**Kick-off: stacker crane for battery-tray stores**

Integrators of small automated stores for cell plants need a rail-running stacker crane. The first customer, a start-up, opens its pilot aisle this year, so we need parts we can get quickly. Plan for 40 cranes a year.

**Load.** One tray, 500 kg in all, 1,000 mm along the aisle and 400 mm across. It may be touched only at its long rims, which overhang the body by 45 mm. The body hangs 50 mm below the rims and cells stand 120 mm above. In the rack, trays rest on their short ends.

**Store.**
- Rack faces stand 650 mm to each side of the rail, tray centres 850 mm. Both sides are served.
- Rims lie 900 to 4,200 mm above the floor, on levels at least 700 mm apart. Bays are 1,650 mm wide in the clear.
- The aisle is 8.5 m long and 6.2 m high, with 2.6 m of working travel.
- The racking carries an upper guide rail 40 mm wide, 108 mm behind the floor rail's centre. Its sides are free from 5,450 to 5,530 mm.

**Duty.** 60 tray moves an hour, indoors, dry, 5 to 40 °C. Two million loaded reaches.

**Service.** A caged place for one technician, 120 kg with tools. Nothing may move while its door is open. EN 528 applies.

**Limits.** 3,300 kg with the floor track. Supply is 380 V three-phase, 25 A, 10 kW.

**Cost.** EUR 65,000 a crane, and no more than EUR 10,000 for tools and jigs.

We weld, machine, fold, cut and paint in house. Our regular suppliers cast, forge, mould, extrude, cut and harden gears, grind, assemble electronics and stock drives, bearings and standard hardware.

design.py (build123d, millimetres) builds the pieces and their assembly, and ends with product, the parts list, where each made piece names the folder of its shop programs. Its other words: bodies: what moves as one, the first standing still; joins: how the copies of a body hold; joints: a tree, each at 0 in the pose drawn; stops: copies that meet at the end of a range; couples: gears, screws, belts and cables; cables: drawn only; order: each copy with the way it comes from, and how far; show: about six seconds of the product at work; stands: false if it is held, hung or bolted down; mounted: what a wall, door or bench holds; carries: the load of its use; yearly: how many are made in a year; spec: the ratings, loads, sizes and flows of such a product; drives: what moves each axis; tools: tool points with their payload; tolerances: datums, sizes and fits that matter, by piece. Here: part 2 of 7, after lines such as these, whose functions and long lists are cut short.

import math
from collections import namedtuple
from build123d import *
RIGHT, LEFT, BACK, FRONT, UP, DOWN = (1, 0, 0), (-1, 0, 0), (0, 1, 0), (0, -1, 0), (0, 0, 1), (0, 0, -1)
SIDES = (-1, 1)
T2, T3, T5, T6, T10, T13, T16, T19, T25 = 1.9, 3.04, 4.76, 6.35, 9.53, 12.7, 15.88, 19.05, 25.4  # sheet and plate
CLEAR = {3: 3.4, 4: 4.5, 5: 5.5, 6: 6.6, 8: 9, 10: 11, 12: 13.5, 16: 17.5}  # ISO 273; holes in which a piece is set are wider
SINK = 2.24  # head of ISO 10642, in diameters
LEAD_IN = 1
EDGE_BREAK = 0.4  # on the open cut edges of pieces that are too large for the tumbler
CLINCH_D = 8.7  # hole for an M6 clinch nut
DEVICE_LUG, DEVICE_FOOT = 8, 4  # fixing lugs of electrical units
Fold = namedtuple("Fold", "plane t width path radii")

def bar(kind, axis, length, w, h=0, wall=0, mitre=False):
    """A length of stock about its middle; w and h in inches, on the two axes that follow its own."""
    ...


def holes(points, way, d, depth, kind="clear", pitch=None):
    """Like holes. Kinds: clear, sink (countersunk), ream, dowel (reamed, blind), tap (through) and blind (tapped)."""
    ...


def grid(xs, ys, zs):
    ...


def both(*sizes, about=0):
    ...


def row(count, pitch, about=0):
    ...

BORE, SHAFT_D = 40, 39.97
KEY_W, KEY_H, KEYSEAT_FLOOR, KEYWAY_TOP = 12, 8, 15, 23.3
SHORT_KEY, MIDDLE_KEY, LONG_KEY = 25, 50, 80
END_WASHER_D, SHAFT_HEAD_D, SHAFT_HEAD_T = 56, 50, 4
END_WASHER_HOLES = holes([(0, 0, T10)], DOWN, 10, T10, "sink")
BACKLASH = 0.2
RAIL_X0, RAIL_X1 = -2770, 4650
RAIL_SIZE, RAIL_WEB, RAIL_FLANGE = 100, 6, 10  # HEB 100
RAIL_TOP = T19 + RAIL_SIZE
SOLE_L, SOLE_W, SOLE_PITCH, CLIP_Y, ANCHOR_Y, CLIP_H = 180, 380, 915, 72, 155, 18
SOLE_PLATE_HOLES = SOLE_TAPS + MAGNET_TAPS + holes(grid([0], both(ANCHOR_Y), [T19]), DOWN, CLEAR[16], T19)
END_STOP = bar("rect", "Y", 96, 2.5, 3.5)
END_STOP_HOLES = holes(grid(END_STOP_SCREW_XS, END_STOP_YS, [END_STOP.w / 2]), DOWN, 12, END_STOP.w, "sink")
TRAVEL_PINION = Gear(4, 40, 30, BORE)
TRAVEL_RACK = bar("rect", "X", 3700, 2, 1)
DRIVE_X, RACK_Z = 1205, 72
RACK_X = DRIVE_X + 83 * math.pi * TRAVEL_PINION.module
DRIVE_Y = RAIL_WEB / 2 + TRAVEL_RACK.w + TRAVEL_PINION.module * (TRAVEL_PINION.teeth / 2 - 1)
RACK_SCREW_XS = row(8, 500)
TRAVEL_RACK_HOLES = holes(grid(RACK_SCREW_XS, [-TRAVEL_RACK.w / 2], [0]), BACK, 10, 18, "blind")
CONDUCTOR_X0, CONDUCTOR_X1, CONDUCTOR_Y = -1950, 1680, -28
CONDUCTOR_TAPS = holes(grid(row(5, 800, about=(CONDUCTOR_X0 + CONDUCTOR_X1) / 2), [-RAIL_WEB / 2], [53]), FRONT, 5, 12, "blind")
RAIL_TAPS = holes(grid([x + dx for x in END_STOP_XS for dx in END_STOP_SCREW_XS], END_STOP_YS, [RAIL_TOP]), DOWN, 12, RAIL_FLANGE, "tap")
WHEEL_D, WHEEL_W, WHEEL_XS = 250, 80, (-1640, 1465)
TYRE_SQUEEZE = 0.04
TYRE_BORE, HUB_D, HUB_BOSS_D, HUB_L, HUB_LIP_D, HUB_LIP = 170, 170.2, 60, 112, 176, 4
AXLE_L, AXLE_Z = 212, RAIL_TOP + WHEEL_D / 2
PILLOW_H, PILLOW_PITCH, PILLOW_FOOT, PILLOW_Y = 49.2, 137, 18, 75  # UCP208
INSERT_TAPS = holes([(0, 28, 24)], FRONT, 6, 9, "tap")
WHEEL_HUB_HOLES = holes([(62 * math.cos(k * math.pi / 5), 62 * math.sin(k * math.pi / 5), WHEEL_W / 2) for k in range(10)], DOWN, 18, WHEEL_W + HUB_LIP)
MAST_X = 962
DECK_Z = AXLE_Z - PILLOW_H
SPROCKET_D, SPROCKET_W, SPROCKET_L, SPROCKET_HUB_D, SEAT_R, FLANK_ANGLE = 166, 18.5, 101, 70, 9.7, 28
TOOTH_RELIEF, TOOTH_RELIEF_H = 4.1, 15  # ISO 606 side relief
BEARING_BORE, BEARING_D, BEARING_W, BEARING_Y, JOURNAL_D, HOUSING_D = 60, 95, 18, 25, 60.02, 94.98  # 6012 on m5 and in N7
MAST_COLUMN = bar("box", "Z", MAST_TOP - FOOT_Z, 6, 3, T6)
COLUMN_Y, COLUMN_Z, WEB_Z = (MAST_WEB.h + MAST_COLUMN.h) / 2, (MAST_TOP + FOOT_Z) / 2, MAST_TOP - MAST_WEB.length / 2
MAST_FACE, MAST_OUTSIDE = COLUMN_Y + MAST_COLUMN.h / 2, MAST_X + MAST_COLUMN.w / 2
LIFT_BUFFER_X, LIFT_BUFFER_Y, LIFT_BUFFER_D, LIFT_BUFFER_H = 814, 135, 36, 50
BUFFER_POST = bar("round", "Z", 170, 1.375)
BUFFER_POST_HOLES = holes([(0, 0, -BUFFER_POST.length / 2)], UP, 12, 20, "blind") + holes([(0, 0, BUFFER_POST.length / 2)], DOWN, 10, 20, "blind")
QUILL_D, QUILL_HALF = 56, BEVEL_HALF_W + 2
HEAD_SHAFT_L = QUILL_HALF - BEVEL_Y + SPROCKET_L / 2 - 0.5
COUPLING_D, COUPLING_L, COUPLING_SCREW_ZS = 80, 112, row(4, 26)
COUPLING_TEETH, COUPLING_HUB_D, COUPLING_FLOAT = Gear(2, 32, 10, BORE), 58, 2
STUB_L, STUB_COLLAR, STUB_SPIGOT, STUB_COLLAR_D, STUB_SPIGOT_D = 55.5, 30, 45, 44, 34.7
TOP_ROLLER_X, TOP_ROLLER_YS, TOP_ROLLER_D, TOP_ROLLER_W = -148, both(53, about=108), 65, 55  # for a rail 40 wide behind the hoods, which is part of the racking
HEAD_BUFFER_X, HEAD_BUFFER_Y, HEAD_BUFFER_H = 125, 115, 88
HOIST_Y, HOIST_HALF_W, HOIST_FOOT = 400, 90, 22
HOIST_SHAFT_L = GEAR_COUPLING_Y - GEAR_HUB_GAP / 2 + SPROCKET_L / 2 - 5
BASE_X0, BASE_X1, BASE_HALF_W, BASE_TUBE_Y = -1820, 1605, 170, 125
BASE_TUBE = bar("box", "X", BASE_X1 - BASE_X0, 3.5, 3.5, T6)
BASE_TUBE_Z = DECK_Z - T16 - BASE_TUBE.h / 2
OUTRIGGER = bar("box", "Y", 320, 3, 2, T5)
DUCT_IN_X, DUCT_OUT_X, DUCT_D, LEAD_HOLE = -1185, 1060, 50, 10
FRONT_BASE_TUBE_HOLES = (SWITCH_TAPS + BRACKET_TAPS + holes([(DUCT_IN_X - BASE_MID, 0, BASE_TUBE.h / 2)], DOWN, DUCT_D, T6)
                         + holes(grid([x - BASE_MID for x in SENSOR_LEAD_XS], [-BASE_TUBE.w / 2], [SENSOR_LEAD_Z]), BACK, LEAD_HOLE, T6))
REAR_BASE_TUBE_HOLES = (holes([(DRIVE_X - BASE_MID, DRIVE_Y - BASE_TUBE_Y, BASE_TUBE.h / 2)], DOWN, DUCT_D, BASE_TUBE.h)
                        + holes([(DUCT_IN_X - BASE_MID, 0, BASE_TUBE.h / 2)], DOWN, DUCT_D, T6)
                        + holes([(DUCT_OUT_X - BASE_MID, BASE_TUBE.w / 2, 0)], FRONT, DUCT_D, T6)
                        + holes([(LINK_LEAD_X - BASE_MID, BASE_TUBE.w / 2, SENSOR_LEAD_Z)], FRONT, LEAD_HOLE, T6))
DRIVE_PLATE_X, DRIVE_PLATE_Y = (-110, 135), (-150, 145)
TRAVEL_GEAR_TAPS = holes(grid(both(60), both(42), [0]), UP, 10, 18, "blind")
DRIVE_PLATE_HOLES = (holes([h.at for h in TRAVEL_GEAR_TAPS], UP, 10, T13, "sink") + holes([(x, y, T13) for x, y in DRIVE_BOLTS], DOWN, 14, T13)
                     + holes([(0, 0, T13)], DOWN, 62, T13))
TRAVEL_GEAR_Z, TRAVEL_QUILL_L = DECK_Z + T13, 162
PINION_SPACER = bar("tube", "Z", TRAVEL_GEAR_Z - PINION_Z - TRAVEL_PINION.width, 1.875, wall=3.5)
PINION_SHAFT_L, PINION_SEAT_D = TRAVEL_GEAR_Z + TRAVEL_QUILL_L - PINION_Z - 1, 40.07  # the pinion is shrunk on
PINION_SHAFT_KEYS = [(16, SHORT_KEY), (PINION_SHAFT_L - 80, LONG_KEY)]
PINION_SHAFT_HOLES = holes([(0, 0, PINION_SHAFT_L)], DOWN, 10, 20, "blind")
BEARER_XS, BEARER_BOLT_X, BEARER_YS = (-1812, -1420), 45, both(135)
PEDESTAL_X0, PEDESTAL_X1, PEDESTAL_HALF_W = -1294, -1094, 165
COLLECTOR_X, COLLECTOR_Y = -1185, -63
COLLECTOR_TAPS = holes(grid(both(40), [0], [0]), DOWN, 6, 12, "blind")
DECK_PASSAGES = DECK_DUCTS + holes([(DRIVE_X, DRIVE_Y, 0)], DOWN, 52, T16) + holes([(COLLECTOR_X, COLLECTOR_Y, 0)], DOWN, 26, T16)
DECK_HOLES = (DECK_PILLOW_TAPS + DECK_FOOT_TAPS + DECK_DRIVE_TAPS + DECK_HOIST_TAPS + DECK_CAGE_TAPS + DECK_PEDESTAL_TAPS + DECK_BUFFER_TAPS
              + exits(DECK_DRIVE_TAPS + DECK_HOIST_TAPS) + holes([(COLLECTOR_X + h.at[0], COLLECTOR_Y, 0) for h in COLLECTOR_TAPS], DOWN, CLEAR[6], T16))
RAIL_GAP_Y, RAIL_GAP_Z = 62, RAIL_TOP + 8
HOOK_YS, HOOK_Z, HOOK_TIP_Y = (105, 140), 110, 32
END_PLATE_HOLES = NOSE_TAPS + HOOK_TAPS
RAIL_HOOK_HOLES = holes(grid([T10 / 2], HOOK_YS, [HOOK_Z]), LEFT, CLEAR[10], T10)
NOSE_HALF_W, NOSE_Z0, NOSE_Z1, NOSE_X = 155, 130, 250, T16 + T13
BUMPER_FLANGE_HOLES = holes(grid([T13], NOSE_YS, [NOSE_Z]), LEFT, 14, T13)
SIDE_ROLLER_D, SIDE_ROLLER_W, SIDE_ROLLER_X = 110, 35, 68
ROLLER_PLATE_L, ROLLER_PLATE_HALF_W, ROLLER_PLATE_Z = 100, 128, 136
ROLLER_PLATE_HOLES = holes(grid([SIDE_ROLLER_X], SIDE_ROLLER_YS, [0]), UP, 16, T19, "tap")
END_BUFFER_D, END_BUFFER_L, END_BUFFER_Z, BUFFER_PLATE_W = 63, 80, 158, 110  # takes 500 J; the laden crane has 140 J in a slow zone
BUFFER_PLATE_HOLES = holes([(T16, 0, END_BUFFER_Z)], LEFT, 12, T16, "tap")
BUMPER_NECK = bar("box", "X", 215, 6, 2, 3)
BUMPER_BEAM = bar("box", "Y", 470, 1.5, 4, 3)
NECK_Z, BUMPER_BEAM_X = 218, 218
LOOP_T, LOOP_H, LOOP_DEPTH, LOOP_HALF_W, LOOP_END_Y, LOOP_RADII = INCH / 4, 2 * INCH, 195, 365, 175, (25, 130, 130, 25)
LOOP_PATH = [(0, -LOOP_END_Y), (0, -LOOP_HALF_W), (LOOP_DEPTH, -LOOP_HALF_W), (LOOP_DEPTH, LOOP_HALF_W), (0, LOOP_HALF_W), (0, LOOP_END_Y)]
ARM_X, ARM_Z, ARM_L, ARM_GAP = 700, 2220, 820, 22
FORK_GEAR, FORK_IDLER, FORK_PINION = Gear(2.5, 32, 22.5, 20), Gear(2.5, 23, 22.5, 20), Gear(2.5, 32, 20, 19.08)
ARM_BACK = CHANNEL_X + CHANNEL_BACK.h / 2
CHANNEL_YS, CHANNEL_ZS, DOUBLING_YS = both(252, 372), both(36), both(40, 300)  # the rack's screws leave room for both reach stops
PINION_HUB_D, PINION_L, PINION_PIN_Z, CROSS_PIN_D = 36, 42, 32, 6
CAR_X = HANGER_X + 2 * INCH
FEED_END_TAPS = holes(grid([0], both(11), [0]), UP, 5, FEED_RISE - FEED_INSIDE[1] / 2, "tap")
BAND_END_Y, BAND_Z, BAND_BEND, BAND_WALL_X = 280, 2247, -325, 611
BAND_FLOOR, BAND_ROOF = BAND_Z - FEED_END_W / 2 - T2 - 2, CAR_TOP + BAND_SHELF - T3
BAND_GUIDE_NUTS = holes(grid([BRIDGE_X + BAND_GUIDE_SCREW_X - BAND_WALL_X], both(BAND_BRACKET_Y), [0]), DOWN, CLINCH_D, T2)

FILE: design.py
BAND_GUIDE_HOLES = BAND_GUIDE_NUTS + holes([(T2, y + h.at[1], BAND_Z - BAND_ROOF) for y in both(BAND_END_Y) for h in FEED_END_TAPS], LEFT, CLEAR[5], T2)
CABLE_TRAY_W, CABLE_TRAY_H, CABLE_TRAY_Z, CABLE_TRAY_WINDOW, CABLE_TRAY_XS = 84, 28, 2322, (80, 52), (-585, 285, 620)
CABLE_TRAY = Fold(Plane.YZ, T2, 2 * CAR_X, [(T2 / 2, CABLE_TRAY_H), (T2 / 2, T2 / 2), (CABLE_TRAY_W, T2 / 2), (CABLE_TRAY_W, CABLE_TRAY_H)], (2, 2))
FEED_X, FEED_TOP_Z, FEED_ARM_Z, FEED_ARM = 1068, 2720, -150, bar("box", "X", 80, 3, 2, T5)
FEED_ARM_X = FEED_X + 14 - FEED_ARM.length / 2
FEED_ARM_HOLES = [hole for s, d in zip(SIDES, (12, CLEAR[5]))  # the screws and their driver pass through the front wall
                  for hole in holes([(FEED_X - FEED_ARM_X, s * FEED_ARM.w / 2, h.at[1]) for h in FEED_END_TAPS], (0, -s, 0), d, FEED_ARM.wall)]
TROUGH_Y, TROUGH_Z, TROUGH_W, TROUGH_DEPTH = 138, 1600, 190, 60
MAST_TROUGH = Fold(Plane.XY, T2, 2320, [(T2 / 2, -36), (T2 / 2, -T2 / 2), (TROUGH_DEPTH, -T2 / 2), (TROUGH_DEPTH, TROUGH_W), (TROUGH_DEPTH - 30, TROUGH_W)], (3, 3, 3))
MAST_TROUGH_HOLES = holes([(FEED_X - MAST_OUTSIDE, 0, FEED_TOP_Z - TROUGH_Z + h.at[1]) for h in FEED_END_TAPS], FRONT, CLEAR[5], T2)

# ---- Gripper: y is measured from its own middle
TRAY_Z, TRAY_TOP, TRAY_X0, TRAY_X1 = 2200, 2275, 500, ARM_X - ARM_BACK - T2
TRAY_SHIM_H, TRAY_SHIM_HOLES = 26, holes(grid([0], CHANNEL_YS, [0]), RIGHT, 12, T2)  # the shims set the side play between the two weldments
TRAY_TAB_W, TRAY_TAB_H = 30, 6  # under the centre sensor when the fork is centred
ARM_TRAY = Fold(Plane.XZ, T6, ARM_L, [(T6 / 2, TRAY_TOP - TRAY_Z), (T6 / 2, T6 / 2), (TRAY_X1 - TRAY_X0 - T6 / 2, T6 / 2), (TRAY_X1 - TRAY_X0 - T6 / 2, TRAY_TOP - TRAY_Z + TRAY_TAB_H)], (8, 8))
CROSS_BAR = bar("box", "X", 2 * TRAY_X0, 3, 1, 3)
CROSS_BAR_YS, CROSS_BAR_Z = row(3, 362), 2228
FRAME_L, FRAME_W, FRAME_H, FRAME_POST, FRAME_SILL, FRAME_HEAD = 1270, 750, 300, 55, 72, 40
FRAME_INSIDE = FRAME_W / 2 - T10
FRAME_FLANGE = bar("rect", "Y", 2 * FRAME_INSIDE, 0.75, 3)
FLANGE_X, HANG_X, HANG_YS = FRAME_L / 2 - T10 - FRAME_FLANGE.h / 2, 604, row(4, 210)
GRIP_RAIL_X, GRIP_RAIL_Y, GRIP_RAIL_L, GRIP_RAIL_YS, GRIP_GUIDE_H, GRIP_RAIL_SEAT = 572, 70, 580, row(10, 60), 30, 9  # profile rail size 20
HANG_TAPS = holes(grid([HANG_X - FLANGE_X], HANG_YS, [FRAME_FLANGE.w / 2]), DOWN, 10, FRAME_FLANGE.w, "tap")
GRIP_RAIL_TAPS = holes(grid([GRIP_RAIL_X - FLANGE_X], [GRIP_RAIL_Y + y for y in GRIP_RAIL_YS], [-FRAME_FLANGE.w / 2]), UP, 5, FRAME_FLANGE.w, "tap")
FRAME_FLANGE_HOLES = HANG_TAPS + GRIP_RAIL_TAPS
TRAY_BOX, TRAY_BOX_X, TRAY_BOX_Y = (56, 60, 46), 545, 360
TRAY_BOX_TAPS = holes(grid([TRAY_BOX_X - TRAY_X0], both(*both(TRAY_BOX[1] / 2 + DEVICE_LUG, about=TRAY_BOX_Y)), [T6]), DOWN, 4, T6, "tap")
ARM_TRAY_HOLES = (TRAY_BOX_TAPS + holes(grid([HANG_X - TRAY_X0], HANG_YS, [0]), UP, 12, T6)
                  + holes([(0, y + h.at[1], BAND_Z - TRAY_Z) for y in both(BAND_END_Y) for h in FEED_END_TAPS], RIGHT, CLEAR[5], T6)
                  + holes(grid([TRAY_X1 - TRAY_X0], CHANNEL_YS, [ARM_Z + CHANNEL_ZS[1] - TRAY_Z]), LEFT, 12, T6))
FIXED_JAW_Y, JAW_Y, JAW_RANGE, JAW_TOP = -290, 100, (-120, 175), TRAY_Z - FRAME_FLANGE.w - GRIP_GUIDE_H
JAW_PAD = bar("rect", "Z", GRIP_GUIDE_H, 1.75, 2)
JAW_BEAM = bar("rect", "X", 1196, 2, 1.75)
JAW_FOOT, GUIDE_BLOCK_PITCH = bar("rect", "Y", 95, 1.75, 1.75), 90  # carries the second block of each rail
JAW_FOOT_Y = -(JAW_BEAM.w + JAW_FOOT.length) / 2
LEAD_X, LEAD_Z, LEAD, LEAD_D, JOURNAL, NUT_L, MITRE = 450, 2178, 4, 16, 12, 40, 50  # Tr16x4
MITRE_Y = FRAME_INSIDE - MITRE / 2
GUIDE_BLOCK_TAPS = holes(grid(both(16), both(18), [0]), UP, 5, 6, "blind")
JAW_PAD_HOLES = holes([(*h.at[:2], -JAW_PAD.length / 2) for h in GUIDE_BLOCK_TAPS], UP, 5, 12, "blind")
JAW_FOOT_TAPS = holes(grid([0], [JAW_FOOT.length / 2], both(11)), FRONT, 10, 23, "blind")
JAW_FOOT_HOLES = JAW_FOOT_TAPS + holes([(h.at[0], h.at[1] - GUIDE_BLOCK_PITCH - JAW_FOOT_Y, JAW_FOOT.w / 2) for h in GUIDE_BLOCK_TAPS], DOWN, CLEAR[5], JAW_FOOT.w)
NUT_TAPS = holes(grid(both(16), [0], [0]), UP, 5, 12, "blind")
MITRE_TAPS = holes(grid(both(17), [MITRE / 2], [0]), FRONT, 5, 9, "blind")
HUB_TAPS = holes([(12, 0, 32)], LEFT, 5, 7, "tap")
FINGERS, FINGER_PITCH, FINGER_W, FINGER_L, FINGER_HOOK, COMB_BACK = 8, 32, 25, 205, 36, 42  # the hooks take a tray under its rim; its body hangs between them, across the load sensor's beam
FINGER_COMB = Fold(Plane.YZ, T6, FINGERS * FINGER_PITCH - (FINGER_PITCH - FINGER_W), [(T6 / 2, 0), (T6 / 2, -FINGER_L), (-FINGER_HOOK, -FINGER_L)], (12,))
HOOK_PAD_W, HOOK_PAD_T = 22, 3
COMB_XS, COMB_SCREW_XS, COMB_SCREW_Z = row(4, FINGERS * FINGER_PITCH), both(80), -26
FINGER_COMB_HOLES = holes(grid(COMB_SCREW_XS, [0], [COMB_SCREW_Z]), BACK, CLEAR[6], T6)
COMB_TAPS = holes([(x + dx, JAW_BEAM.w / 2, JAW_BEAM.h / 2 + COMB_SCREW_Z) for x in COMB_XS for dx in COMB_SCREW_XS], FRONT, 6, 16, "blind")
JAW_BEAM_HOLES = (COMB_TAPS + holes([(x + h.at[0], h.at[1], JAW_BEAM.h / 2) for at, taps in ((GRIP_RAIL_X, GUIDE_BLOCK_TAPS), (LEAD_X, NUT_TAPS)) for x in both(at) for h in taps], DOWN, CLEAR[5], JAW_BEAM.h)
                  + holes([(x, JAW_BEAM.w / 2, h.at[2]) for x in both(GRIP_RAIL_X) for h in JAW_FOOT_TAPS], FRONT, CLEAR[10], JAW_BEAM.w))
# The fixed end of each lead screw stands on the fixed jaw beam, as its nut does on the moving one, so that the grip's force closes between the jaws
THRUST_BLOCK, THRUST_D, THRUST_YS = (52, 34, 47), 28, (-5, 11)
LEAD_FRONT_Y = FIXED_JAW_Y - THRUST_BLOCK[1] / 2 + 1
SHAFT_BLOCK, SHAFT_BLOCK_XS, GRIP_BUSH_D = bar("rect", "Y", 42, 1.25, 0.75), (-40, 105), 16  # one on each side of the belt
SHAFT_BLOCK_TAPS = holes(grid([0], [SHAFT_BLOCK.length / 2], both(8)), FRONT, 5, 12, "blind")
SHAFT_BLOCK_HOLES = SHAFT_BLOCK_TAPS + holes([(SHAFT_BLOCK.h / 2, (SHAFT_BLOCK.length - MITRE) / 2, 0)], LEFT, GRIP_BUSH_D, SHAFT_BLOCK.h, "ream")
REAR_FRAME_PLATE_HOLES = holes([(h.at[0] - x, 0, LEAD_Z - TRAY_Z + h.at[2]) for xs, taps in ((both(LEAD_X), MITRE_TAPS), (SHAFT_BLOCK_XS, SHAFT_BLOCK_TAPS)) for x in xs for h in taps], FRONT, CLEAR[5], T10)
FENDER_TAPS = holes(grid([T10], both(265), [30 - FRAME_H]), LEFT, 8, T10, "tap")
LOAD_SENSOR_TAPS = holes([(T10, 0, 30 - FRAME_H)], LEFT, 12, T10, "tap", 1)
END_FRAME_PLATE_HOLES = FENDER_TAPS + LOAD_SENSOR_TAPS
FRAME_STAY, FRAME_STAY_X = bar("rect", "Z", 230, 0.625, 0.625), -385
GRIP_COUPLING_X, GRIP_COUPLING_L, GRIP_HUB_D, BELT_GAP, GRIP_SHAFT_END = 65, 50, 24.7, 10, LEAD_X - 15  # the belt is changed through the gap
GRIP_SHAFT, SHORT_GRIP_SHAFT = (bar("round", "X", GRIP_SHAFT_END - BELT_GAP / 2 - s * GRIP_COUPLING_X, 0.5) for s in SIDES)
GRIP_COUPLING_TAPS = holes(grid([GRIP_HUB_D / 2], [0], both(15)), LEFT, 5, 7, "tap")
GRIP_MOTOR_X, GRIP_MOTOR_Y, GRIP_MOTOR_Z = 20, 135, 2240
GRIP_MOTOR_TAPS = holes(grid([0], both(24), both(24)), RIGHT, 6, 12, "blind")
GRIP_BRACKET_HOLES, BELT_TAKE_UP = holes([(0, 0, 0)], LEFT, 30, T6), 6
PULLEY_D, PULLEY_W, PULLEY_X, BELT_W, BELT_T = 37, 17, 5, 15, 2.5  # 24 teeth, 5M
PULLEY_TAPS = holes([(GRIP_HUB_D / 2, 0, 24)], LEFT, 5, 7, "tap")
FLAT_DEPTH, FLAT_L = 0.5, 12.7  # under every set screw of the jaw drive
GRIP_SHAFT_X, SHORT_GRIP_SHAFT_X = GRIP_SHAFT.length / 2 - GRIP_SHAFT_END, GRIP_SHAFT_END - SHORT_GRIP_SHAFT.length / 2
HUB_SCREW_X, COUPLING_SCREW_XS = LEAD_X - HUB_TAPS[0].at[2], [GRIP_COUPLING_X + h.at[2] for h in GRIP_COUPLING_TAPS]
GRIP_SHAFT_FLATS = [x - GRIP_SHAFT_X for x in (-HUB_SCREW_X, PULLEY_X - PULLEY_TAPS[0].at[2], COUPLING_SCREW_XS[0])]
SHORT_GRIP_SHAFT_FLATS = [x - SHORT_GRIP_SHAFT_X for x in (COUPLING_SCREW_XS[1], HUB_SCREW_X)]

# ---- Cage
CAGE_X, CAGE_Y, CAGE_L, CAGE_W, CAGE_Z0, CAGE_Z1 = -1700, -66, 800, 982, 390, 3300  # further out at the front, for the ladder
FLOOR_RAIL_X = bar("box", "X", CAGE_L, 1.75, 3, 3, mitre=True)
FLOOR_RAIL_Y = bar("box", "X", CAGE_W, 1.75, 3, 3, mitre=True)
ROOF_RAIL_X = bar("box", "X", CAGE_L, 1.75, 1.75, 2, mitre=True)
ROOF_RAIL_Y = bar("box", "X", CAGE_W, 1.75, 1.75, 2, mitre=True)
POST_Z0, POST_Z1 = CAGE_Z0 + FLOOR_RAIL_X.h, CAGE_Z1 - ROOF_RAIL_X.h
CAGE_POST = bar("box", "Z", POST_Z1 - POST_Z0, 1.75, 1.75, 2)
POST_X, POST_Y, POST_Z, LADDER_Y = (CAGE_L - CAGE_POST.w) / 2, (CAGE_W - CAGE_POST.w) / 2, (POST_Z0 + POST_Z1) / 2, -24
INSIDE_L, INSIDE_W, CAGE_FLOOR_Z = CAGE_L - 2 * CAGE_POST.w, CAGE_W - 2 * CAGE_POST.w, 450
LOCK_LEAD_X, LOCK_LEAD_Y, LOCK_LEAD_Z = -2035, CAGE_Y + LADDER_Y, 340
CAGE_FLOOR_HOLES = holes([(LOCK_LEAD_X - CAGE_X, LADDER_Y, T5)], DOWN, LEAD_HOLE, T5)
CAGE_RAIL = bar("box", "X", INSIDE_L, 1.25, 1.25, 2)
ROOF_BAR_X = -215
ROOF_BAR = bar("box", "Y", INSIDE_W, 1.25, 1.25, 2)
SHORT_ROOF_BAR = bar("box", "X", (INSIDE_L - ROOF_BAR.h) / 2 + ROOF_BAR_X, 1.25, 1.25, 2)
LONG_ROOF_BAR = bar("box", "X", (INSIDE_L - ROOF_BAR.h) / 2 - ROOF_BAR_X, 1.25, 1.25, 2)
RUNG = bar("box", "Y", POST_Y + LADDER_Y - CAGE_POST.w, 1.25, 1.25, 2)
RUNG_ZS = row(9, 300, about=1850)
LINTEL = bar("box", "Y", POST_Y - LADDER_Y - CAGE_POST.w, 1.25, 1.25, 2)
BAY = (CAGE_POST.length + CAGE_RAIL.h) / 3
PANEL_W, PANEL_H, PANEL_RIM, PANEL_TAB, PANEL_Y = 695, 900, 25, 40, 482
MESH_PITCH, MESH_WIRE = 40, 3
DOOR_W, DOOR_Y, DOOR_Z, DOOR_SWING = 436, (POST_Y + LADDER_Y) / 2, 1575, 170
DOOR_STILE = bar("box", "Z", 2200, 1.25, 1.25, 2)
DOOR_RAIL = bar("box", "Y", DOOR_W - 2 * DOOR_STILE.h, 1.25, 1.25, 2)
HINGE_D, HINGE_L, HINGE_LEAF = 16, 50, 32
CAGE_SILL, CAGE_SILL_Y = bar("angle", "Y", 1142, 2, 2.5, T5), 80
GAP_GUARD = Fold(Plane.XY, T2, CAGE_POST.length, [(16, T2 / 2), (-14, T2 / 2), (-14, 191), (-34, 191)], (2, 2))  # from the front post to just short of the cabinet's fans
CAGE_BEARER = Fold(Plane.XZ.offset(-CAGE_Y), T6, CAGE_W, [(0, CAGE_Z0 - DECK_Z), (0, T6 / 2), (70, T6 / 2)], (8,))
CAGE_BEARER_HOLES = holes(grid([BEARER_BOLT_X], BEARER_YS, [T6]), DOWN, 15, T6)
LOCK_PLATE_W, LOCK_PLATE_H, LOCK_Y, LOCK_Z = 70, 120, 7, 1350
LOCK_PLATE_HOLES = holes(grid([0], [LOCK_Y], both(15)), RIGHT, CLEAR[6], T5)
LOCK_TAPS = holes(grid(both(15), [0], [0]), UP, 6, 8, "blind")
SLAM_Z, SLAM_CASE_XS, SLAM_CASE_YS, SLAM_CASE_H = -100, (7, 31), (-14, 88), 40  # from the inner face of the door's stile
BOLT_XS, BOLT_YS, BOLT_H, BOLT_STROKE, BOLT_HANDLE_Y, BOLT_HANDLE_D = (13, 25), (-32, 66), 16, 16, 61, 10
CAGE_TAB, CAGE_TAB_Z = bar("rect", "X", 50, 0.375, 1.25), 2440

# ---- Cabinet
CAB_X0, CAB_X1, CAB_HALF_W, CAB_Z0, CAB_Z1, CAB_LIP = -1420, -1165, 300, 920, 2760, 38
CAB_Z, CAB_H, CAB_DEPTH = (CAB_Z0 + CAB_Z1) / 2, CAB_Z1 - CAB_Z0, CAB_X1 - CAB_X0
WALL_Y = CAB_HALF_W - T2 / 2
CABINET_SHELL = Fold(Plane.XY, T2, CAB_H, [(T2 / 2, CAB_LIP - CAB_HALF_W), (T2 / 2, -WALL_Y), (CAB_DEPTH - T2 / 2, -WALL_Y), (CAB_DEPTH - T2 / 2, WALL_Y), (T2 / 2, WALL_Y), (T2 / 2, CAB_HALF_W - CAB_LIP)], (2, 2, 2, 2))
VENT_X, VENT_ZS, VENT, VENT_CUT = 150, (-770, 700), 150, 116
VENT_TAPS = holes(grid([0], both(67), [0]), UP, 4, 8, "blind")
DUCT_Y, DUCT_W, DUCT_DEPTH = -266, 60, 42
DUCT_TAPS = holes(grid([0], [15], both(400)), RIGHT, 4, 8, "tap")
LATCHES_AT, LATCH_TURN, CAB_HINGE_ZS, CAB_SWING = [(-228, z) for z in both(600)], 90, both(700), 95
LATCH_L, CAM_T, CAM_CRANK, CAM_L, CAM_W, LATCH_SQUARE = 18, 4, 24, 45, 18, 8
LATCH_TAPS = holes([(0, 0, -LATCH_L - CAM_T)], UP, 6, 12, "blind")
RESISTOR, RESISTOR_FOOT, RESISTOR_AT, RESISTOR_LEAD_AT, RESISTOR_LEAD_HOLE = (150, 620, 110), 20, (205, 410), (164, 340), 14  # on the back wall, in free air
RESISTOR_TAPS = holes(grid(both(25), both(280), [0]), UP, 6, 12, "blind")
RESISTOR_LEAD_HOLES = holes([(RESISTOR_LEAD_AT[0], CAB_HALF_W, RESISTOR_LEAD_AT[1])], FRONT, RESISTOR_LEAD_HOLE, T2)
CABINET_SHELL_HOLES = (holes([(VENT_X, -CAB_HALF_W, z + h.at[1]) for z in VENT_ZS for h in VENT_TAPS], BACK, CLEAR[4], T2) + RESISTOR_LEAD_HOLES
                       + holes([(RESISTOR_AT[0] + h.at[0], CAB_HALF_W, RESISTOR_AT[1] + h.at[1]) for h in RESISTOR_TAPS], FRONT, CLEAR[6], T2)
                       + holes([(CAB_DEPTH, DUCT_Y + h.at[1], h.at[2]) for h in DUCT_TAPS], LEFT, 5.5, T2))
PANEL_AT, PANEL_CUT = (20, 95), (190, 140)
BUTTONS_AT, STOP_AT, BUTTON_HOLE = [(y, -45) for y in row(3, 75, about=115)], (-75, -70), 22.5  # IEC 60947-5-1
SHROUD_T = 2
TOUCH_TAPS = holes(grid(both(104), [0], [0]), UP, 4, 7, "blind")
CABINET_DOOR_HOLES = (holes([(0, y, z) for y, z in (*BUTTONS_AT, STOP_AT, *LATCHES_AT)], LEFT, BUTTON_HOLE, T3)
                      + holes([(0, PANEL_AT[0] + h.at[0], PANEL_AT[1]) for h in TOUCH_TAPS], LEFT, CLEAR[4], T3))
BACK_X = -1085
BACK_FRAME = Fold(Plane.XY, T3, CAB_H - 4, [(-34, T3 / 2 - CAB_HALF_W), (-T3 / 2, T3 / 2 - CAB_HALF_W), (-T3 / 2, CAB_HALF_W - T3 / 2), (-34, CAB_HALF_W - T3 / 2)], (3, 3))
STAND_OFF = bar("rect", "X", -BACK_X - MAST_X - MAST_COLUMN.w / 2, 1.5, 1.5)
STAND_OFF_ZS, STRAP_ZS = both(700), (-690, 0, 820)
STAND_OFF_HOLES = holes([(-STAND_OFF.length / 2, 0, 0)], RIGHT, 12, 21, "blind")
STRAP_HOLES = [h for s in SIDES for h in holes(grid([-22], [s * CAB_HALF_W], STRAP_ZS), (0, -s, 0), CLINCH_D, T3)]
BACK_FRAME_HOLES = STRAP_HOLES + holes(grid([0], both(COLUMN_Y), STAND_OFF_ZS), LEFT, 15, T3)
STRAP_L, STRAP_H = 110, 56
CABINET_STRAP_HOLES = holes([(0, -T5 / 2, 0)], BACK, 7.5, T5)
LID_L = BACK_X - CAB_X0
EYE_HOLES = holes(grid([215], both(210), [T5]), DOWN, CLEAR[10], T5)
TOWER_HOLES, TOWER_STUD = holes([(60, 200, T5)], DOWN, 21, T5), 18
CABINET_ROOF_HOLES = EYE_HOLES + TOWER_HOLES
CABINET_ROOF_WINDOWS = holes(grid([290], row(4, 60, about=-170), [T5]), DOWN, 26, T5)
CABLE_SLOT, ENTRY_H = (186, 45, 74, 160), 16
ENTRY_LANES = ((19, 12), (40, 12))  # depth in front of the mounting plate, and width
ENTRY_TAPS = holes(grid([0], both(CABLE_SLOT[3] / 2 + 12), [0]), UP, 5, 11, "blind")
CABINET_FLOOR_HOLES = holes([(CABLE_SLOT[0], CABLE_SLOT[1] + h.at[1], 0) for h in ENTRY_TAPS], UP, CLEAR[5], T3)
PLATE_BOSS = bar("round", "X", 22, 1.25)
PLATE_BOSS_HOLES = holes([(-PLATE_BOSS.length / 2, 0, 0)], RIGHT, 8, PLATE_BOSS.length, "tap")
MOUNT_X, MOUNT_W, MOUNT_H = CAB_X1 - T2 - PLATE_BOSS.length - T5, 480, 1700
BOSS_YS, BOSS_ZS = both(215), both(820)
# Switchgear on the mounting plate: width, height, depth, and the y and z of each copy
SWITCHGEAR = {
    "Lift drive": (130, 320, 190, [(140, 560)]),
    "Travel drive": (100, 280, 180, [(10, 560)]),
    "Small drive": (55, 170, 150, [(-90, 560), (-165, 560)]),
    "Controller": (190, 110, 80, [(110, 170)]),
    "Network switch": (45, 110, 90, [(-40, 170)]),
    "Safety relay": (45, 100, 115, [(-130, 170)]),
    "Power supply": (85, 125, 125, [(160, -220)]),
    "Contactor": (55, 90, 100, [(-70, -220), (-150, -220)]),
    "Main breaker": (105, 160, 90, [(-110, -520)]),
    "Fuse holder": (54, 85, 70, [(-196, -440)]),
    "Terminal block": (220, 60, 70, [(90, -680)]),
}
DEVICE_TAPS = holes([(0, y, z + dz) for _, h, _, spots in SWITCHGEAR.values() for y, z in spots for dz in both(h / 2 + DEVICE_LUG)], RIGHT, 4, T5, "tap")
BOARD_L, BOARD_W, BOARD_T, BOARD_AT, BOARD_XS, BOARD_YS, BOARD_HOLE, SPACER_L = 120, 80, 1.6, (110, -470), both(55), both(35), 3.2, 10
BOARD_SUPPLY_AT, BOARD_INPUT_AT, BOARD_BRAKES_AT = (-35, 32), (25, 32), [(x, -32) for x in row(4, 24)]
SPACER_TAPS = holes([(0, BOARD_AT[0] + y, BOARD_AT[1] + z) for y in BOARD_XS for z in BOARD_YS], RIGHT, 3, T5, "tap")
MOUNTING_PLATE_HOLES = DEVICE_TAPS + SPACER_TAPS + holes(grid([0], BOSS_YS, BOSS_ZS), RIGHT, 10, T5)
PEDESTAL_Z0, PEDESTAL_Z1, PEDESTAL_L = DECK_Z + T6, CAB_Z0 - T3, PEDESTAL_X1 - PEDESTAL_X0
PEDESTAL = Fold(Plane.XY, T5, PEDESTAL_Z1 - PEDESTAL_Z0, [(PEDESTAL_L, 3 - PEDESTAL_HALF_W), (T5 / 2, 3 - PEDESTAL_HALF_W), (T5 / 2, PEDESTAL_HALF_W - 3), (PEDESTAL_L, PEDESTAL_HALF_W - 3)], (5, 5))
PEDESTAL_RIB = bar("box", "Z", 400, 1.5, 1, 2)
PEDESTAL_HOLES = holes([(0, LOCK_LEAD_Y, LOCK_LEAD_Z - (PEDESTAL_Z0 + PEDESTAL_Z1) / 2)], RIGHT, LEAD_HOLE, T5)
EARTH_STUD_D, EARTH_STUD_L = 12, 18  # over the ring lug

# ---- Half sections of turned pieces, as (radius, z)


def ring_section(d, bore, z0, z1, edge=LEAD_IN):
    r, b = d / 2, bore / 2
    return [(b, z0 + edge), (b + edge, z0), (r - edge, z0), (r, z0 + edge), (r, z1 - edge), (r - edge, z1), (b + edge, z1), (b, z1 - edge)]


def mirrored(half):
    return [(r, -z) for r, z in half] + half[::-1]


def headed_shaft(length, seat=((SHAFT_D / 2, 0),)):
    r, head = SHAFT_D / 2, SHAFT_HEAD_D / 2
    return [(0, -SHAFT_HEAD_T), (head - LEAD_IN, -SHAFT_HEAD_T), (head, LEAD_IN - SHAFT_HEAD_T), (head, 0), *seat, (r, length - LEAD_IN), (r - LEAD_IN, length), (0, length)]


def plain_shaft(length):
    return mirrored([(0, length / 2), (SHAFT_D / 2 - LEAD_IN, length / 2), (SHAFT_D / 2, length / 2 - LEAD_IN)])


def tip_d(gear):
    return gear.module * (gear.teeth + 2)


HUB_BOSS = ring_section(HUB_BOSS_D, BORE, *both(HUB_L / 2))
WHEEL_HUB = [*HUB_BOSS[:4], (HUB_BOSS_D / 2, -WHEEL_W / 2 - HUB_LIP), (HUB_LIP_D / 2 - LEAD_IN, -WHEEL_W / 2 - HUB_LIP), (HUB_LIP_D / 2, LEAD_IN - WHEEL_W / 2 - HUB_LIP), (HUB_LIP_D / 2, -WHEEL_W / 2),
             (HUB_D / 2, -WHEEL_W / 2), (HUB_D / 2, WHEEL_W / 2 - 2 * LEAD_IN), (HUB_D / 2 - LEAD_IN, WHEEL_W / 2), (HUB_BOSS_D / 2, WHEEL_W / 2), *HUB_BOSS[4:]]
AXLE = plain_shaft(AXLE_L)
AXLE_KEYS = [(0, MIDDLE_KEY)]
SPROCKET = mirrored([(BORE / 2, SPROCKET_L / 2 - LEAD_IN), (BORE / 2 + LEAD_IN, SPROCKET_L / 2), (JOURNAL_D / 2 - LEAD_IN, SPROCKET_L / 2), (JOURNAL_D / 2, SPROCKET_L / 2 - LEAD_IN),
                     (JOURNAL_D / 2, BEARING_Y), (SPROCKET_HUB_D / 2, BEARING_Y), (SPROCKET_HUB_D / 2, SPROCKET_W / 2),
                     (SPROCKET_D / 2 - TOOTH_RELIEF_H, SPROCKET_W / 2), (SPROCKET_D / 2, SPROCKET_W / 2 - TOOTH_RELIEF)])
PINION_SHAFT = headed_shaft(PINION_SHAFT_L, [(PINION_SEAT_D / 2, 0), (PINION_SEAT_D / 2, TRAVEL_PINION.width - LEAD_IN), (SHAFT_D / 2, TRAVEL_PINION.width)])
HEAD_SHAFT, HOIST_SHAFT = headed_shaft(HEAD_SHAFT_L), plain_shaft(HOIST_SHAFT_L)
COUPLING = ring_section(COUPLING_D, BORE, -COUPLING_L / 2, COUPLING_L / 2)

COUPLING_HUB = ring_section(COUPLING_HUB_D, BORE, COUPLING_FLOAT, COUPLING_FLOAT + STUB_L)
STUB_END = STUB_L + STUB_COLLAR + STUB_SPIGOT
SHAFT_STUB = [(0, 0), (SHAFT_D / 2 - LEAD_IN, 0), (SHAFT_D / 2, LEAD_IN), (SHAFT_D / 2, STUB_L), (STUB_COLLAR_D / 2, STUB_L), (STUB_COLLAR_D / 2, STUB_L + STUB_COLLAR),
              (STUB_SPIGOT_D / 2, STUB_L + STUB_COLLAR), (STUB_SPIGOT_D / 2, STUB_END - LEAD_IN), (STUB_SPIGOT_D / 2 - LEAD_IN, STUB_END), (0, STUB_END)]
TRAVEL_PINION_BLANK, FORK_GEAR_BLANK, FORK_IDLER_BLANK = (ring_section(tip_d(g), g.bore, 0, g.width, LEAD_IN / 2) for g in (TRAVEL_PINION, FORK_GEAR, FORK_IDLER))
PINION_RIM = ring_section(tip_d(FORK_PINION), FORK_PINION.bore, 0, FORK_PINION.width, LEAD_IN / 2)
FORK_PINION_BLANK = PINION_RIM[:6] + [(PINION_HUB_D / 2 + LEAD_IN, FORK_PINION.width), (PINION_HUB_D / 2, FORK_PINION.width + LEAD_IN)] + ring_section(PINION_HUB_D, FORK_PINION.bore, 0, PINION_L, LEAD_IN / 2)[4:]

# ---- Features

ACROSS = {"X": Plane.YZ, "Y": Plane.ZX, "Z": Plane.XY}
STANDING = (Align.CENTER, Align.CENTER, Align.MIN)
CUT = Mode.SUBTRACT


def frame(at, way, x=None):
    """A place whose z points along way."""
    return Plane(origin=at, x_dir=x, z_dir=way).location


def block(xs, ys, zs, mode=Mode.ADD):
    with Locations((sum(xs) / 2, sum(ys) / 2, sum(zs) / 2)):
        Box(*(abs(b - a) for a, b in (xs, ys, zs)), mode=mode)


def rod(d, at, way, length, mode=Mode.ADD):
    with Locations(frame(at, way)):
        Cylinder(d / 2, length, align=STANDING, mode=mode)


def disc(d, z0, z1, mode=Mode.ADD):
    rod(d, (0, 0, z0), UP, z1 - z0, mode)


def housing(w, h, corner, at, way, x, length):
    """A motor or gear case with bevelled long edges."""
    with BuildSketch(Plane(origin=at, x_dir=x, z_dir=way)) as section:
        Rectangle(w, h)
        chamfer(section.vertices(), corner)
    extrude(section.sketch, length)


def drill(bores):
    for d, depth, kind, pitch in dict.fromkeys(h[2:] for h in bores):
        with Locations(*[frame(h.at, -Vector(h.way)) for h in bores if h[2:] == (d, depth, kind, pitch)]):
            if kind == "sink":
                CounterSinkHole(CLEAR[d] / 2, SINK * d / 2, depth, 90)
            elif kind == "exit":
                CounterSinkHole((d - pitch) / 2, d / 2 + EDGE_BREAK, depth, 90)
            elif kind == "blind":
                CounterBoreHole((d - pitch) / 2, d / 2, depth, depth + 2 * pitch)
            else:
                Cylinder(d / 2, depth, align=(Align.CENTER, Align.CENTER, Align.MAX), mode=CUT)


def rectangle(xs, ys):
    return [(xs[0], ys[0]), (xs[1], ys[0]), (xs[1], ys[1]), (xs[0], ys[1])]


def polygon(points, mode=Mode.ADD):
    turn = sum(a[0] * b[1] - b[0] * a[1] for a, b in zip(points, points[1:] + points[:1]))
    Polygon(*(points if turn > 0 else points[::-1]), align=None, mode=mode)


def saw_cut(stock):
    w, h, wall = stock.w, stock.h, stock.wall
    with BuildSketch(ACROSS[stock.axis].offset(-stock.length / 2)) as section:
        if stock.kind == "rect":
            Rectangle(w, h)
        elif stock.kind == "box":
            RectangleRounded(w, h, 1.5 * wall)
            RectangleRounded(w - 2 * wall, h - 2 * wall, wall / 2, mode=CUT)
        elif stock.kind == "angle":
            polygon([(0, 0), (w, 0), (w, wall), (wall, wall), (wall, h), (0, h)])
        elif stock.kind == "channel":
            polygon(rectangle(both(w / 2), (0, h)))
            polygon(rectangle(both(w / 2 - wall), (wall, h)), CUT)
        else:
            Circle(w / 2)
            if stock.kind == "tube":
                Circle(w / 2 - wall, mode=CUT)
    extrude(section.sketch, stock.length)
    if stock.mitre:
        for s in SIDES:
            split(bisect_by=Plane(origin=(s * (stock.length - w) / 2, 0, 0), z_dir=(s, 1, 0)), keep=Keep.BOTTOM)


def sawn(stock, bores=()):
    with BuildPart() as piece:
        saw_cut(stock)
        drill(bores)
    return piece.part


def sawn_and_deburred(stock, bores=()):
    """A length whose ends lie open, with their edges broken."""
    with BuildPart() as piece:
        saw_cut(stock)
        chamfer(piece.faces().filter_by(ACROSS[stock.axis]).edges(), EDGE_BREAK)
        drill(bores)
    return piece.part


def plate(plane, t, outline, bores=(), windows=(), corner=0):
    """A flat piece. Windows are (u, v, width, height) on its plane."""
    with BuildPart() as piece:
        with BuildSketch(plane) as blank:
            polygon(outline)
            if corner:
                fillet(blank.vertices(), corner)
            for u, v, w, h in windows:
                with Locations((u, v)):
                    RectangleRounded(w, h, math.ceil(t / 2), mode=CUT)
        extrude(amount=t)
        drill(bores)
    return piece.part


def strip(plane, path, radii, t, width):
    """Flat stock along a path, bent at its corners to these middle radii."""
    with BuildSketch(plane.offset(-width / 2)) as section:
        with BuildLine():
            start = Vector(path[0])
            for before, corner, after, radius in zip(path, path[1:], path[2:], radii):
                inward, outward = (Vector(corner) - Vector(before)).normalized(), (Vector(after) - Vector(corner)).normalized()
                Line(start, Vector(corner) - inward * radius)
                start = Vector(corner) + outward * radius
                TangentArc(Vector(corner) - inward * radius, start, tangent=inward)
            Line(start, path[-1])
        trace(line_width=t)
    extrude(section.sketch, width, dir=plane.z_dir)


def fold(sheet):
    strip(sheet.plane, sheet.path, [r + sheet.t / 2 for r in sheet.radii], sheet.t, sheet.width)


def folded(sheet, bores=()):
    with BuildPart() as piece:
        fold(sheet)
        drill(bores)
    return piece.part


def drilled(blank, bores):
    with BuildPart() as piece:
        add(blank)
        drill(bores)
    return piece.part


def cut_faces(blank, t):
    """The faces that run through the thickness of a plate or folded sheet."""
    return blank.faces().filter_by(lambda face: any(math.isclose(edge.length, t) for edge in face.edges()))


def deburred(blank, t, bores=()):
    """A blank with the edges of its outline and windows broken on both sides, and with its holes."""
    with BuildPart() as piece:
        add(blank)
        chamfer([edge for face in cut_faces(piece.part, t) for edge in face.edges() if not math.isclose(edge.length, t)], EDGE_BREAK)
        drill(bores)
    return piece.part


def spin(half_section):
    with BuildSketch(Plane.XZ) as section:
        polygon(half_section)
    revolve(section.sketch, Axis.Z)


def keyway(z0, z1, twin=False):
    block((-KEYWAY_TOP * twin, KEYWAY_TOP), both(KEY_W / 2), (z0, z1), CUT)


def key_form(z, length, mode=Mode.ADD, side=1):
    with BuildSketch(Plane.YZ.offset(side * KEYSEAT_FLOOR)) as form:
        with Locations((0, z)):
            SlotOverall(length, KEY_W, rotation=90)
    extrude(form.sketch, side * KEY_H, mode=mode)


def shaft(half_section, keys, bores=(), sides=(1,)):
    with BuildPart() as piece:
        spin(half_section)
        for z, length in keys:
            for side in sides:
                key_form(z, length, CUT, side)
        drill(bores)
    return piece.part


def gear_teeth(gear, z=0, backlash=BACKLASH, mode=CUT):
    """Involute gaps of 20 degrees from z up, with a tooth on +x. Added in a bore, they are its inner teeth."""
    pitch_r = gear.module * gear.teeth / 2
    base_r, root_r, out_r = pitch_r * math.cos(math.radians(20)), pitch_r - 1.25 * gear.module, pitch_r + 1.2 * gear.module

    def flank(r, side):
        roll = [math.acos(base_r / v) for v in (max(r, base_r), pitch_r)]
        angle = (math.pi * gear.module / 2 + backlash) / 2 / pitch_r + math.tan(roll[0]) - roll[0] - math.tan(roll[1]) + roll[1]
        return r * math.cos(angle), side * r * math.sin(angle)

    with BuildSketch() as gap:
        with BuildLine():
            for s in SIDES:
                ThreePointArc(flank(base_r, s), flank(pitch_r, s), flank(out_r, s))
                Line(flank(root_r, s), flank(base_r, s))
            for r in (root_r, out_r):
                Line(flank(r, -1), flank(r, 1))
        make_face()
    with BuildSketch(Plane.XY.offset(z)) as gaps:
        with PolarLocations(0, gear.teeth, start_angle=180 / gear.teeth):
            add(gap.sketch)
    extrude(gaps.sketch, gear.width, dir=UP, mode=mode)


def rack(length, width, height, module, plane, bores):
    """A bar with teeth along the x of the plane and toward its y, with a gap in the middle."""
    pitch, slope, top = math.pi * module, math.tan(math.radians(20)), height / 2
    half, floor = pitch / 4 + BACKLASH / 2, top - 2.25 * module
    mouth, root = half + module * slope, half - 1.25 * module * slope
    teeth = [(x + dx, y) for x in row(2 * int(length / 2 / pitch) + 3, pitch) for dx, y in ((-mouth, top), (-root, floor), (root, floor), (mouth, top))]
    with BuildPart() as piece:
        with BuildSketch(plane.offset(-width / 2)):
            polygon(teeth + [(teeth[-1][0], -top), (teeth[0][0], -top)])
            Rectangle(length, 2 * height, mode=Mode.INTERSECT)
        extrude(amount=width)
        drill(bores)
    return piece.part


def sleeve(d, bore, z0, z1, flange=None):
    with BuildPart() as piece:
        disc(d, z0, z1)
        if flange:
            disc(*flange)
        if bore:
            Hole(bore / 2)
    return piece.part


# ---- Track


def make_floor_rail():
    with BuildPart() as rail:
        block((RAIL_X0, RAIL_X1), both(RAIL_WEB / 2), (T19, RAIL_TOP))
        for z in (T19, RAIL_TOP - RAIL_FLANGE):
            block((RAIL_X0, RAIL_X1), both(RAIL_SIZE / 2), (z, z + RAIL_FLANGE))
        fillet([e for e in rail.edges().filter_by(Axis.X) if abs(e.center().Y) < RAIL_WEB], 12)
        drill(RAIL_TAPS + holes(grid([RACK_X + x for x in RACK_SCREW_XS], [-RAIL_WEB / 2], [RACK_Z]), BACK, 12, RAIL_WEB))
        drill(holes([h.at for h in CONDUCTOR_TAPS], BACK, CLEAR[5], RAIL_WEB))
    return rail.part


def sole_plate_blank():
    return plate(Plane.XY, T19, rectangle(both(SOLE_L / 2), both(SOLE_W / 2)), corner=4)


def make_sole_plate():
    return deburred(sole_plate_blank(), T19, SOLE_PLATE_HOLES)


def make_rail_clip():
    with BuildPart() as clip:
        with BuildSketch(Plane.YZ):
            polygon([(-21.7, 0), (30, 0), (30, 10), (16, CLIP_H), (-30, CLIP_H), (-38, 14), (-38, RAIL_FLANGE), (-21.7, RAIL_FLANGE)])
        extrude(amount=40, both=True)
        Hole(CLEAR[12] / 2)
    return clip.part


def make_floor_anchor():
    with BuildPart() as anchor:
        disc(16, -T19, 26)  # without the part in the concrete
        disc(36, 0, 3)
        with BuildSketch():
            RegularPolygon(12, 6, major_radius=False)
        extrude(amount=17)
    return anchor.part


def make_end_stop():
    return sawn(END_STOP, END_STOP_HOLES)


def make_switch_magnet():
    return sleeve(8, 0, -10, 0, (30, 0, 45))


def make_travel_rack():
    return rack(TRAVEL_RACK.length, TRAVEL_RACK.h, TRAVEL_RACK.w, TRAVEL_PINION.module, Plane.XY, TRAVEL_RACK_HOLES)


def make_conductor_rail():
    with BuildPart() as rail:
        block((CONDUCTOR_X0, CONDUCTOR_X1), (CONDUCTOR_Y, -RAIL_WEB / 2), (RACK_Z - 28, RACK_Z + 24))
        block((RACK_X - TRAVEL_RACK.length / 2, CONDUCTOR_X1), (-15, 0), both(10, about=RACK_Z), CUT)
        for z in row(5, 9, about=RACK_Z):
            block((CONDUCTOR_X0, CONDUCTOR_X1), (CONDUCTOR_Y, CONDUCTOR_Y + 6), both(2.5, about=z), CUT)
        drill(CONDUCTOR_TAPS)
    return rail.part


def make_current_collector():
    middle, face = RACK_Z - DECK_Z + T16, CONDUCTOR_Y - COLLECTOR_Y
    with BuildPart() as collector:
        block(both(50), both(10), (-18, 0))
        block(both(18), both(10), (middle, 0))
        block(both(40), (6, face - 4), both(21, about=middle))
        for z in row(5, 9, about=middle):
            block(both(30), (0, face + 6), both(1.8, about=z))
        drill(COLLECTOR_TAPS)
    return collector.part


# ---- Base


def deck_blank():
    hoist, drive = both(160, about=-MAST_X), [DRIVE_X + x for x in DRIVE_PLATE_X]
    lobes = [(drive, DRIVE_Y + DRIVE_PLATE_Y[1] + 5), (hoist, HOIST_Y + HOIST_HALF_W + 8)]
    back = [p for (x0, x1), y in lobes for p in ((x1, BASE_HALF_W), (x1, y), (x0, y), (x0, BASE_HALF_W))]
    outline = [(BASE_X0, -BASE_HALF_W), (BASE_X1, -BASE_HALF_W), (BASE_X1, BASE_HALF_W), *back, (BASE_X0, BASE_HALF_W)]
    return plate(Plane.XY.offset(-T16), T16, outline, DECK_PASSAGES, [(x, 0, WHEEL_D - 6, WHEEL_W + 16) for x in WHEEL_XS])


def make_deck():
    return deburred(deck_blank(), T16, DECK_HOLES)


def make_front_base_tube():
    return sawn(BASE_TUBE, FRONT_BASE_TUBE_HOLES)


def make_rear_base_tube():
    return sawn(BASE_TUBE, REAR_BASE_TUBE_HOLES)


def make_outrigger():
    return sawn_and_deburred(OUTRIGGER)


def end_plate_blank():
    low = BASE_TUBE_Z - BASE_TUBE.h / 2
    half = [(RAIL_GAP_Y, RAIL_GAP_Z), (RAIL_GAP_Y, low), (BASE_HALF_W, low), (BASE_HALF_W, DECK_Z)]
    return plate(Plane.YZ, T16, half + [(-y, z) for y, z in half[::-1]], corner=4)


def make_end_plate():
    return deburred(end_plate_blank(), T16, END_PLATE_HOLES)


def make_rail_hook():
    low, under, top, end = HOOK_Z - 20, RAIL_TOP - RAIL_FLANGE - 2, HOOK_Z + 18, HOOK_YS[1] + 20
    outline = [(HOOK_TIP_Y, low), (end, low), (end, top), (RAIL_GAP_Y - 6, top), (RAIL_GAP_Y - 6, under), (HOOK_TIP_Y, under)]
    return plate(Plane.YZ.offset(-T10 / 2), T10, outline, RAIL_HOOK_HOLES, corner=4)


def bumper_flange_blank():
    return plate(Plane.YZ, T13, rectangle(both(NOSE_HALF_W), (NOSE_Z0, NOSE_Z1)), corner=10)


def make_bumper_flange():
    return deburred(bumper_flange_blank(), T13, BUMPER_FLANGE_HOLES)


def make_roller_plate():
    return plate(Plane.XY, T19, rectangle((0, ROLLER_PLATE_L), both(ROLLER_PLATE_HALF_W)), ROLLER_PLATE_HOLES, corner=8)


def make_bumper_neck():
    return sawn(BUMPER_NECK)


def make_bumper_beam():
    return sawn_and_deburred(BUMPER_BEAM)


def make_bumper_loop():
    with BuildPart() as loop:
        strip(Plane.XY, LOOP_PATH, LOOP_RADII, LOOP_T, LOOP_H)
    return loop.part


def make_buffer_plate():
    return plate(Plane.YZ, T16, rectangle(both(BUFFER_PLATE_W / 2), (RAIL_GAP_Z, NECK_Z - BUMPER_NECK.h / 2)), BUFFER_PLATE_HOLES, corner=8)


def make_end_buffer():
    return sleeve(12, 0, -15, 0, (END_BUFFER_D, 0, END_BUFFER_L))


def make_head_buffer():
    return sleeve(10, 0, -15, 0, (50, 0, HEAD_BUFFER_H))


def make_buffer_post():
    return sawn(BUFFER_POST, BUFFER_POST_HOLES)


def make_lift_buffer():
    with BuildPart() as buffer:
        disc(LIFT_BUFFER_D, 0, LIFT_BUFFER_H)
        chamfer(buffer.edges().sort_by(Axis.Z)[-1], 2)
        disc(10, -15, 0)
    return buffer.part


def roller_stud(width):
    with BuildPart() as stud:
        disc(16, -18, 0)
        disc(28, 0, 3)
        disc(20, 3, width)
        disc(28, width - 2, width + 3)
    return stud.part


def roller_tyre(d, width):
    with BuildPart() as tyre:
        disc(d, 3, width + 3)
        fillet(tyre.edges().filter_by(GeomType.CIRCLE), 3)
        disc(20, 0, width, CUT)
        disc(30, width - 2, width + 3, CUT)
    return tyre.part


def make_side_roller_stud():
    return roller_stud(SIDE_ROLLER_W)  # its eccentric sets the roller to the rail; drawn centred


def make_side_roller():
    return roller_tyre(SIDE_ROLLER_D, SIDE_ROLLER_W)


def make_top_roller_stud():
    return roller_stud(TOP_ROLLER_W)


def make_top_roller():
    return roller_tyre(TOP_ROLLER_D, TOP_ROLLER_W)


def make_wheel_hub():
    with BuildPart() as hub:
        spin(WHEEL_HUB)
        keyway(*both(HUB_L / 2))
        drill(WHEEL_HUB_HOLES)
    return hub.part


def make_wheel_tyre():
    with BuildPart() as tyre:
        Cylinder(WHEEL_D / 2 + TYRE_SQUEEZE, WHEEL_W)
        fillet(tyre.edges().filter_by(GeomType.CIRCLE), 8)
        Hole(TYRE_BORE / 2)
    return tyre.part


def make_axle():
    return shaft(AXLE, AXLE_KEYS)


def make_pillow_block():
    with BuildPart() as case:
        with BuildSketch():
            Circle(50)
            polygon([(-57, -PILLOW_H), (57, -PILLOW_H), (57, -30), (46, 19), (-46, 19), (-57, -30)])
            polygon(rectangle(both(60), (-60, -PILLOW_H)), CUT)
        extrude(amount=18, both=True)
        block(both(92), (-PILLOW_H, PILLOW_FOOT - PILLOW_H), both(27))
        Hole(28)
        for s in SIDES:
            rod(78, (0, 0, 12 * s), (0, 0, s), 6, CUT)
        drill(holes(grid(both(PILLOW_PITCH / 2), [-PILLOW_H], [0]), BACK, 17, PILLOW_FOOT))
    return case.part


def make_pillow_block_insert():
    with BuildPart() as ring:
        disc(56, -19, 30.2)
        Hole(BORE / 2)
        drill(INSERT_TAPS)
    return ring.part


def make_drive_plate():
    return plate(Plane.XY, T13, rectangle(DRIVE_PLATE_X, DRIVE_PLATE_Y), DRIVE_PLATE_HOLES, corner=12)


def make_travel_gearmotor():
    with BuildPart() as case:
        housing(235, 170, 28, (22, 20, 0), UP, RIGHT, 145)
        disc(116, 145, 158)
        for y in (-20, 30, 80):
            block((50, 112), both(5, about=y), (145, 154))
        rod(120, (110, 58, 110), RIGHT, 65)
        housing(160, 160, 12, (170, 58, 110), RIGHT, BACK, 18)
        housing(150, 150, 20, (188, 58, 110), RIGHT, BACK, 165)
        housing(156, 156, 24, (353, 58, 110), RIGHT, BACK, 60)
        block((250, 340), (130, 160), (80, 140))  # plug box
        disc(QUILL_D, 0, TRAVEL_QUILL_L, CUT)
        disc(130, 50, 90, CUT)
        drill(TRAVEL_GEAR_TAPS)
    return case.part


def make_travel_gearmotor_output():
    with BuildPart() as quill:
        disc(QUILL_D, 0, TRAVEL_QUILL_L)
        disc(120, 50, 90)
        Hole(BORE / 2)
        keyway(0, TRAVEL_QUILL_L)
    return quill.part


def make_travel_pinion():
    with BuildPart() as pinion:
        spin(TRAVEL_PINION_BLANK)
        keyway(0, TRAVEL_PINION.width)
        gear_teeth(TRAVEL_PINION)
    return pinion.part


def make_pinion_shaft():
    return shaft(PINION_SHAFT, PINION_SHAFT_KEYS, PINION_SHAFT_HOLES)


def make_pinion_spacer():
    return sawn(PINION_SPACER)


def make_end_washer():
    with BuildPart() as washer:
        disc(END_WASHER_D, 0, T10)
        drill(END_WASHER_HOLES)
    return washer.part
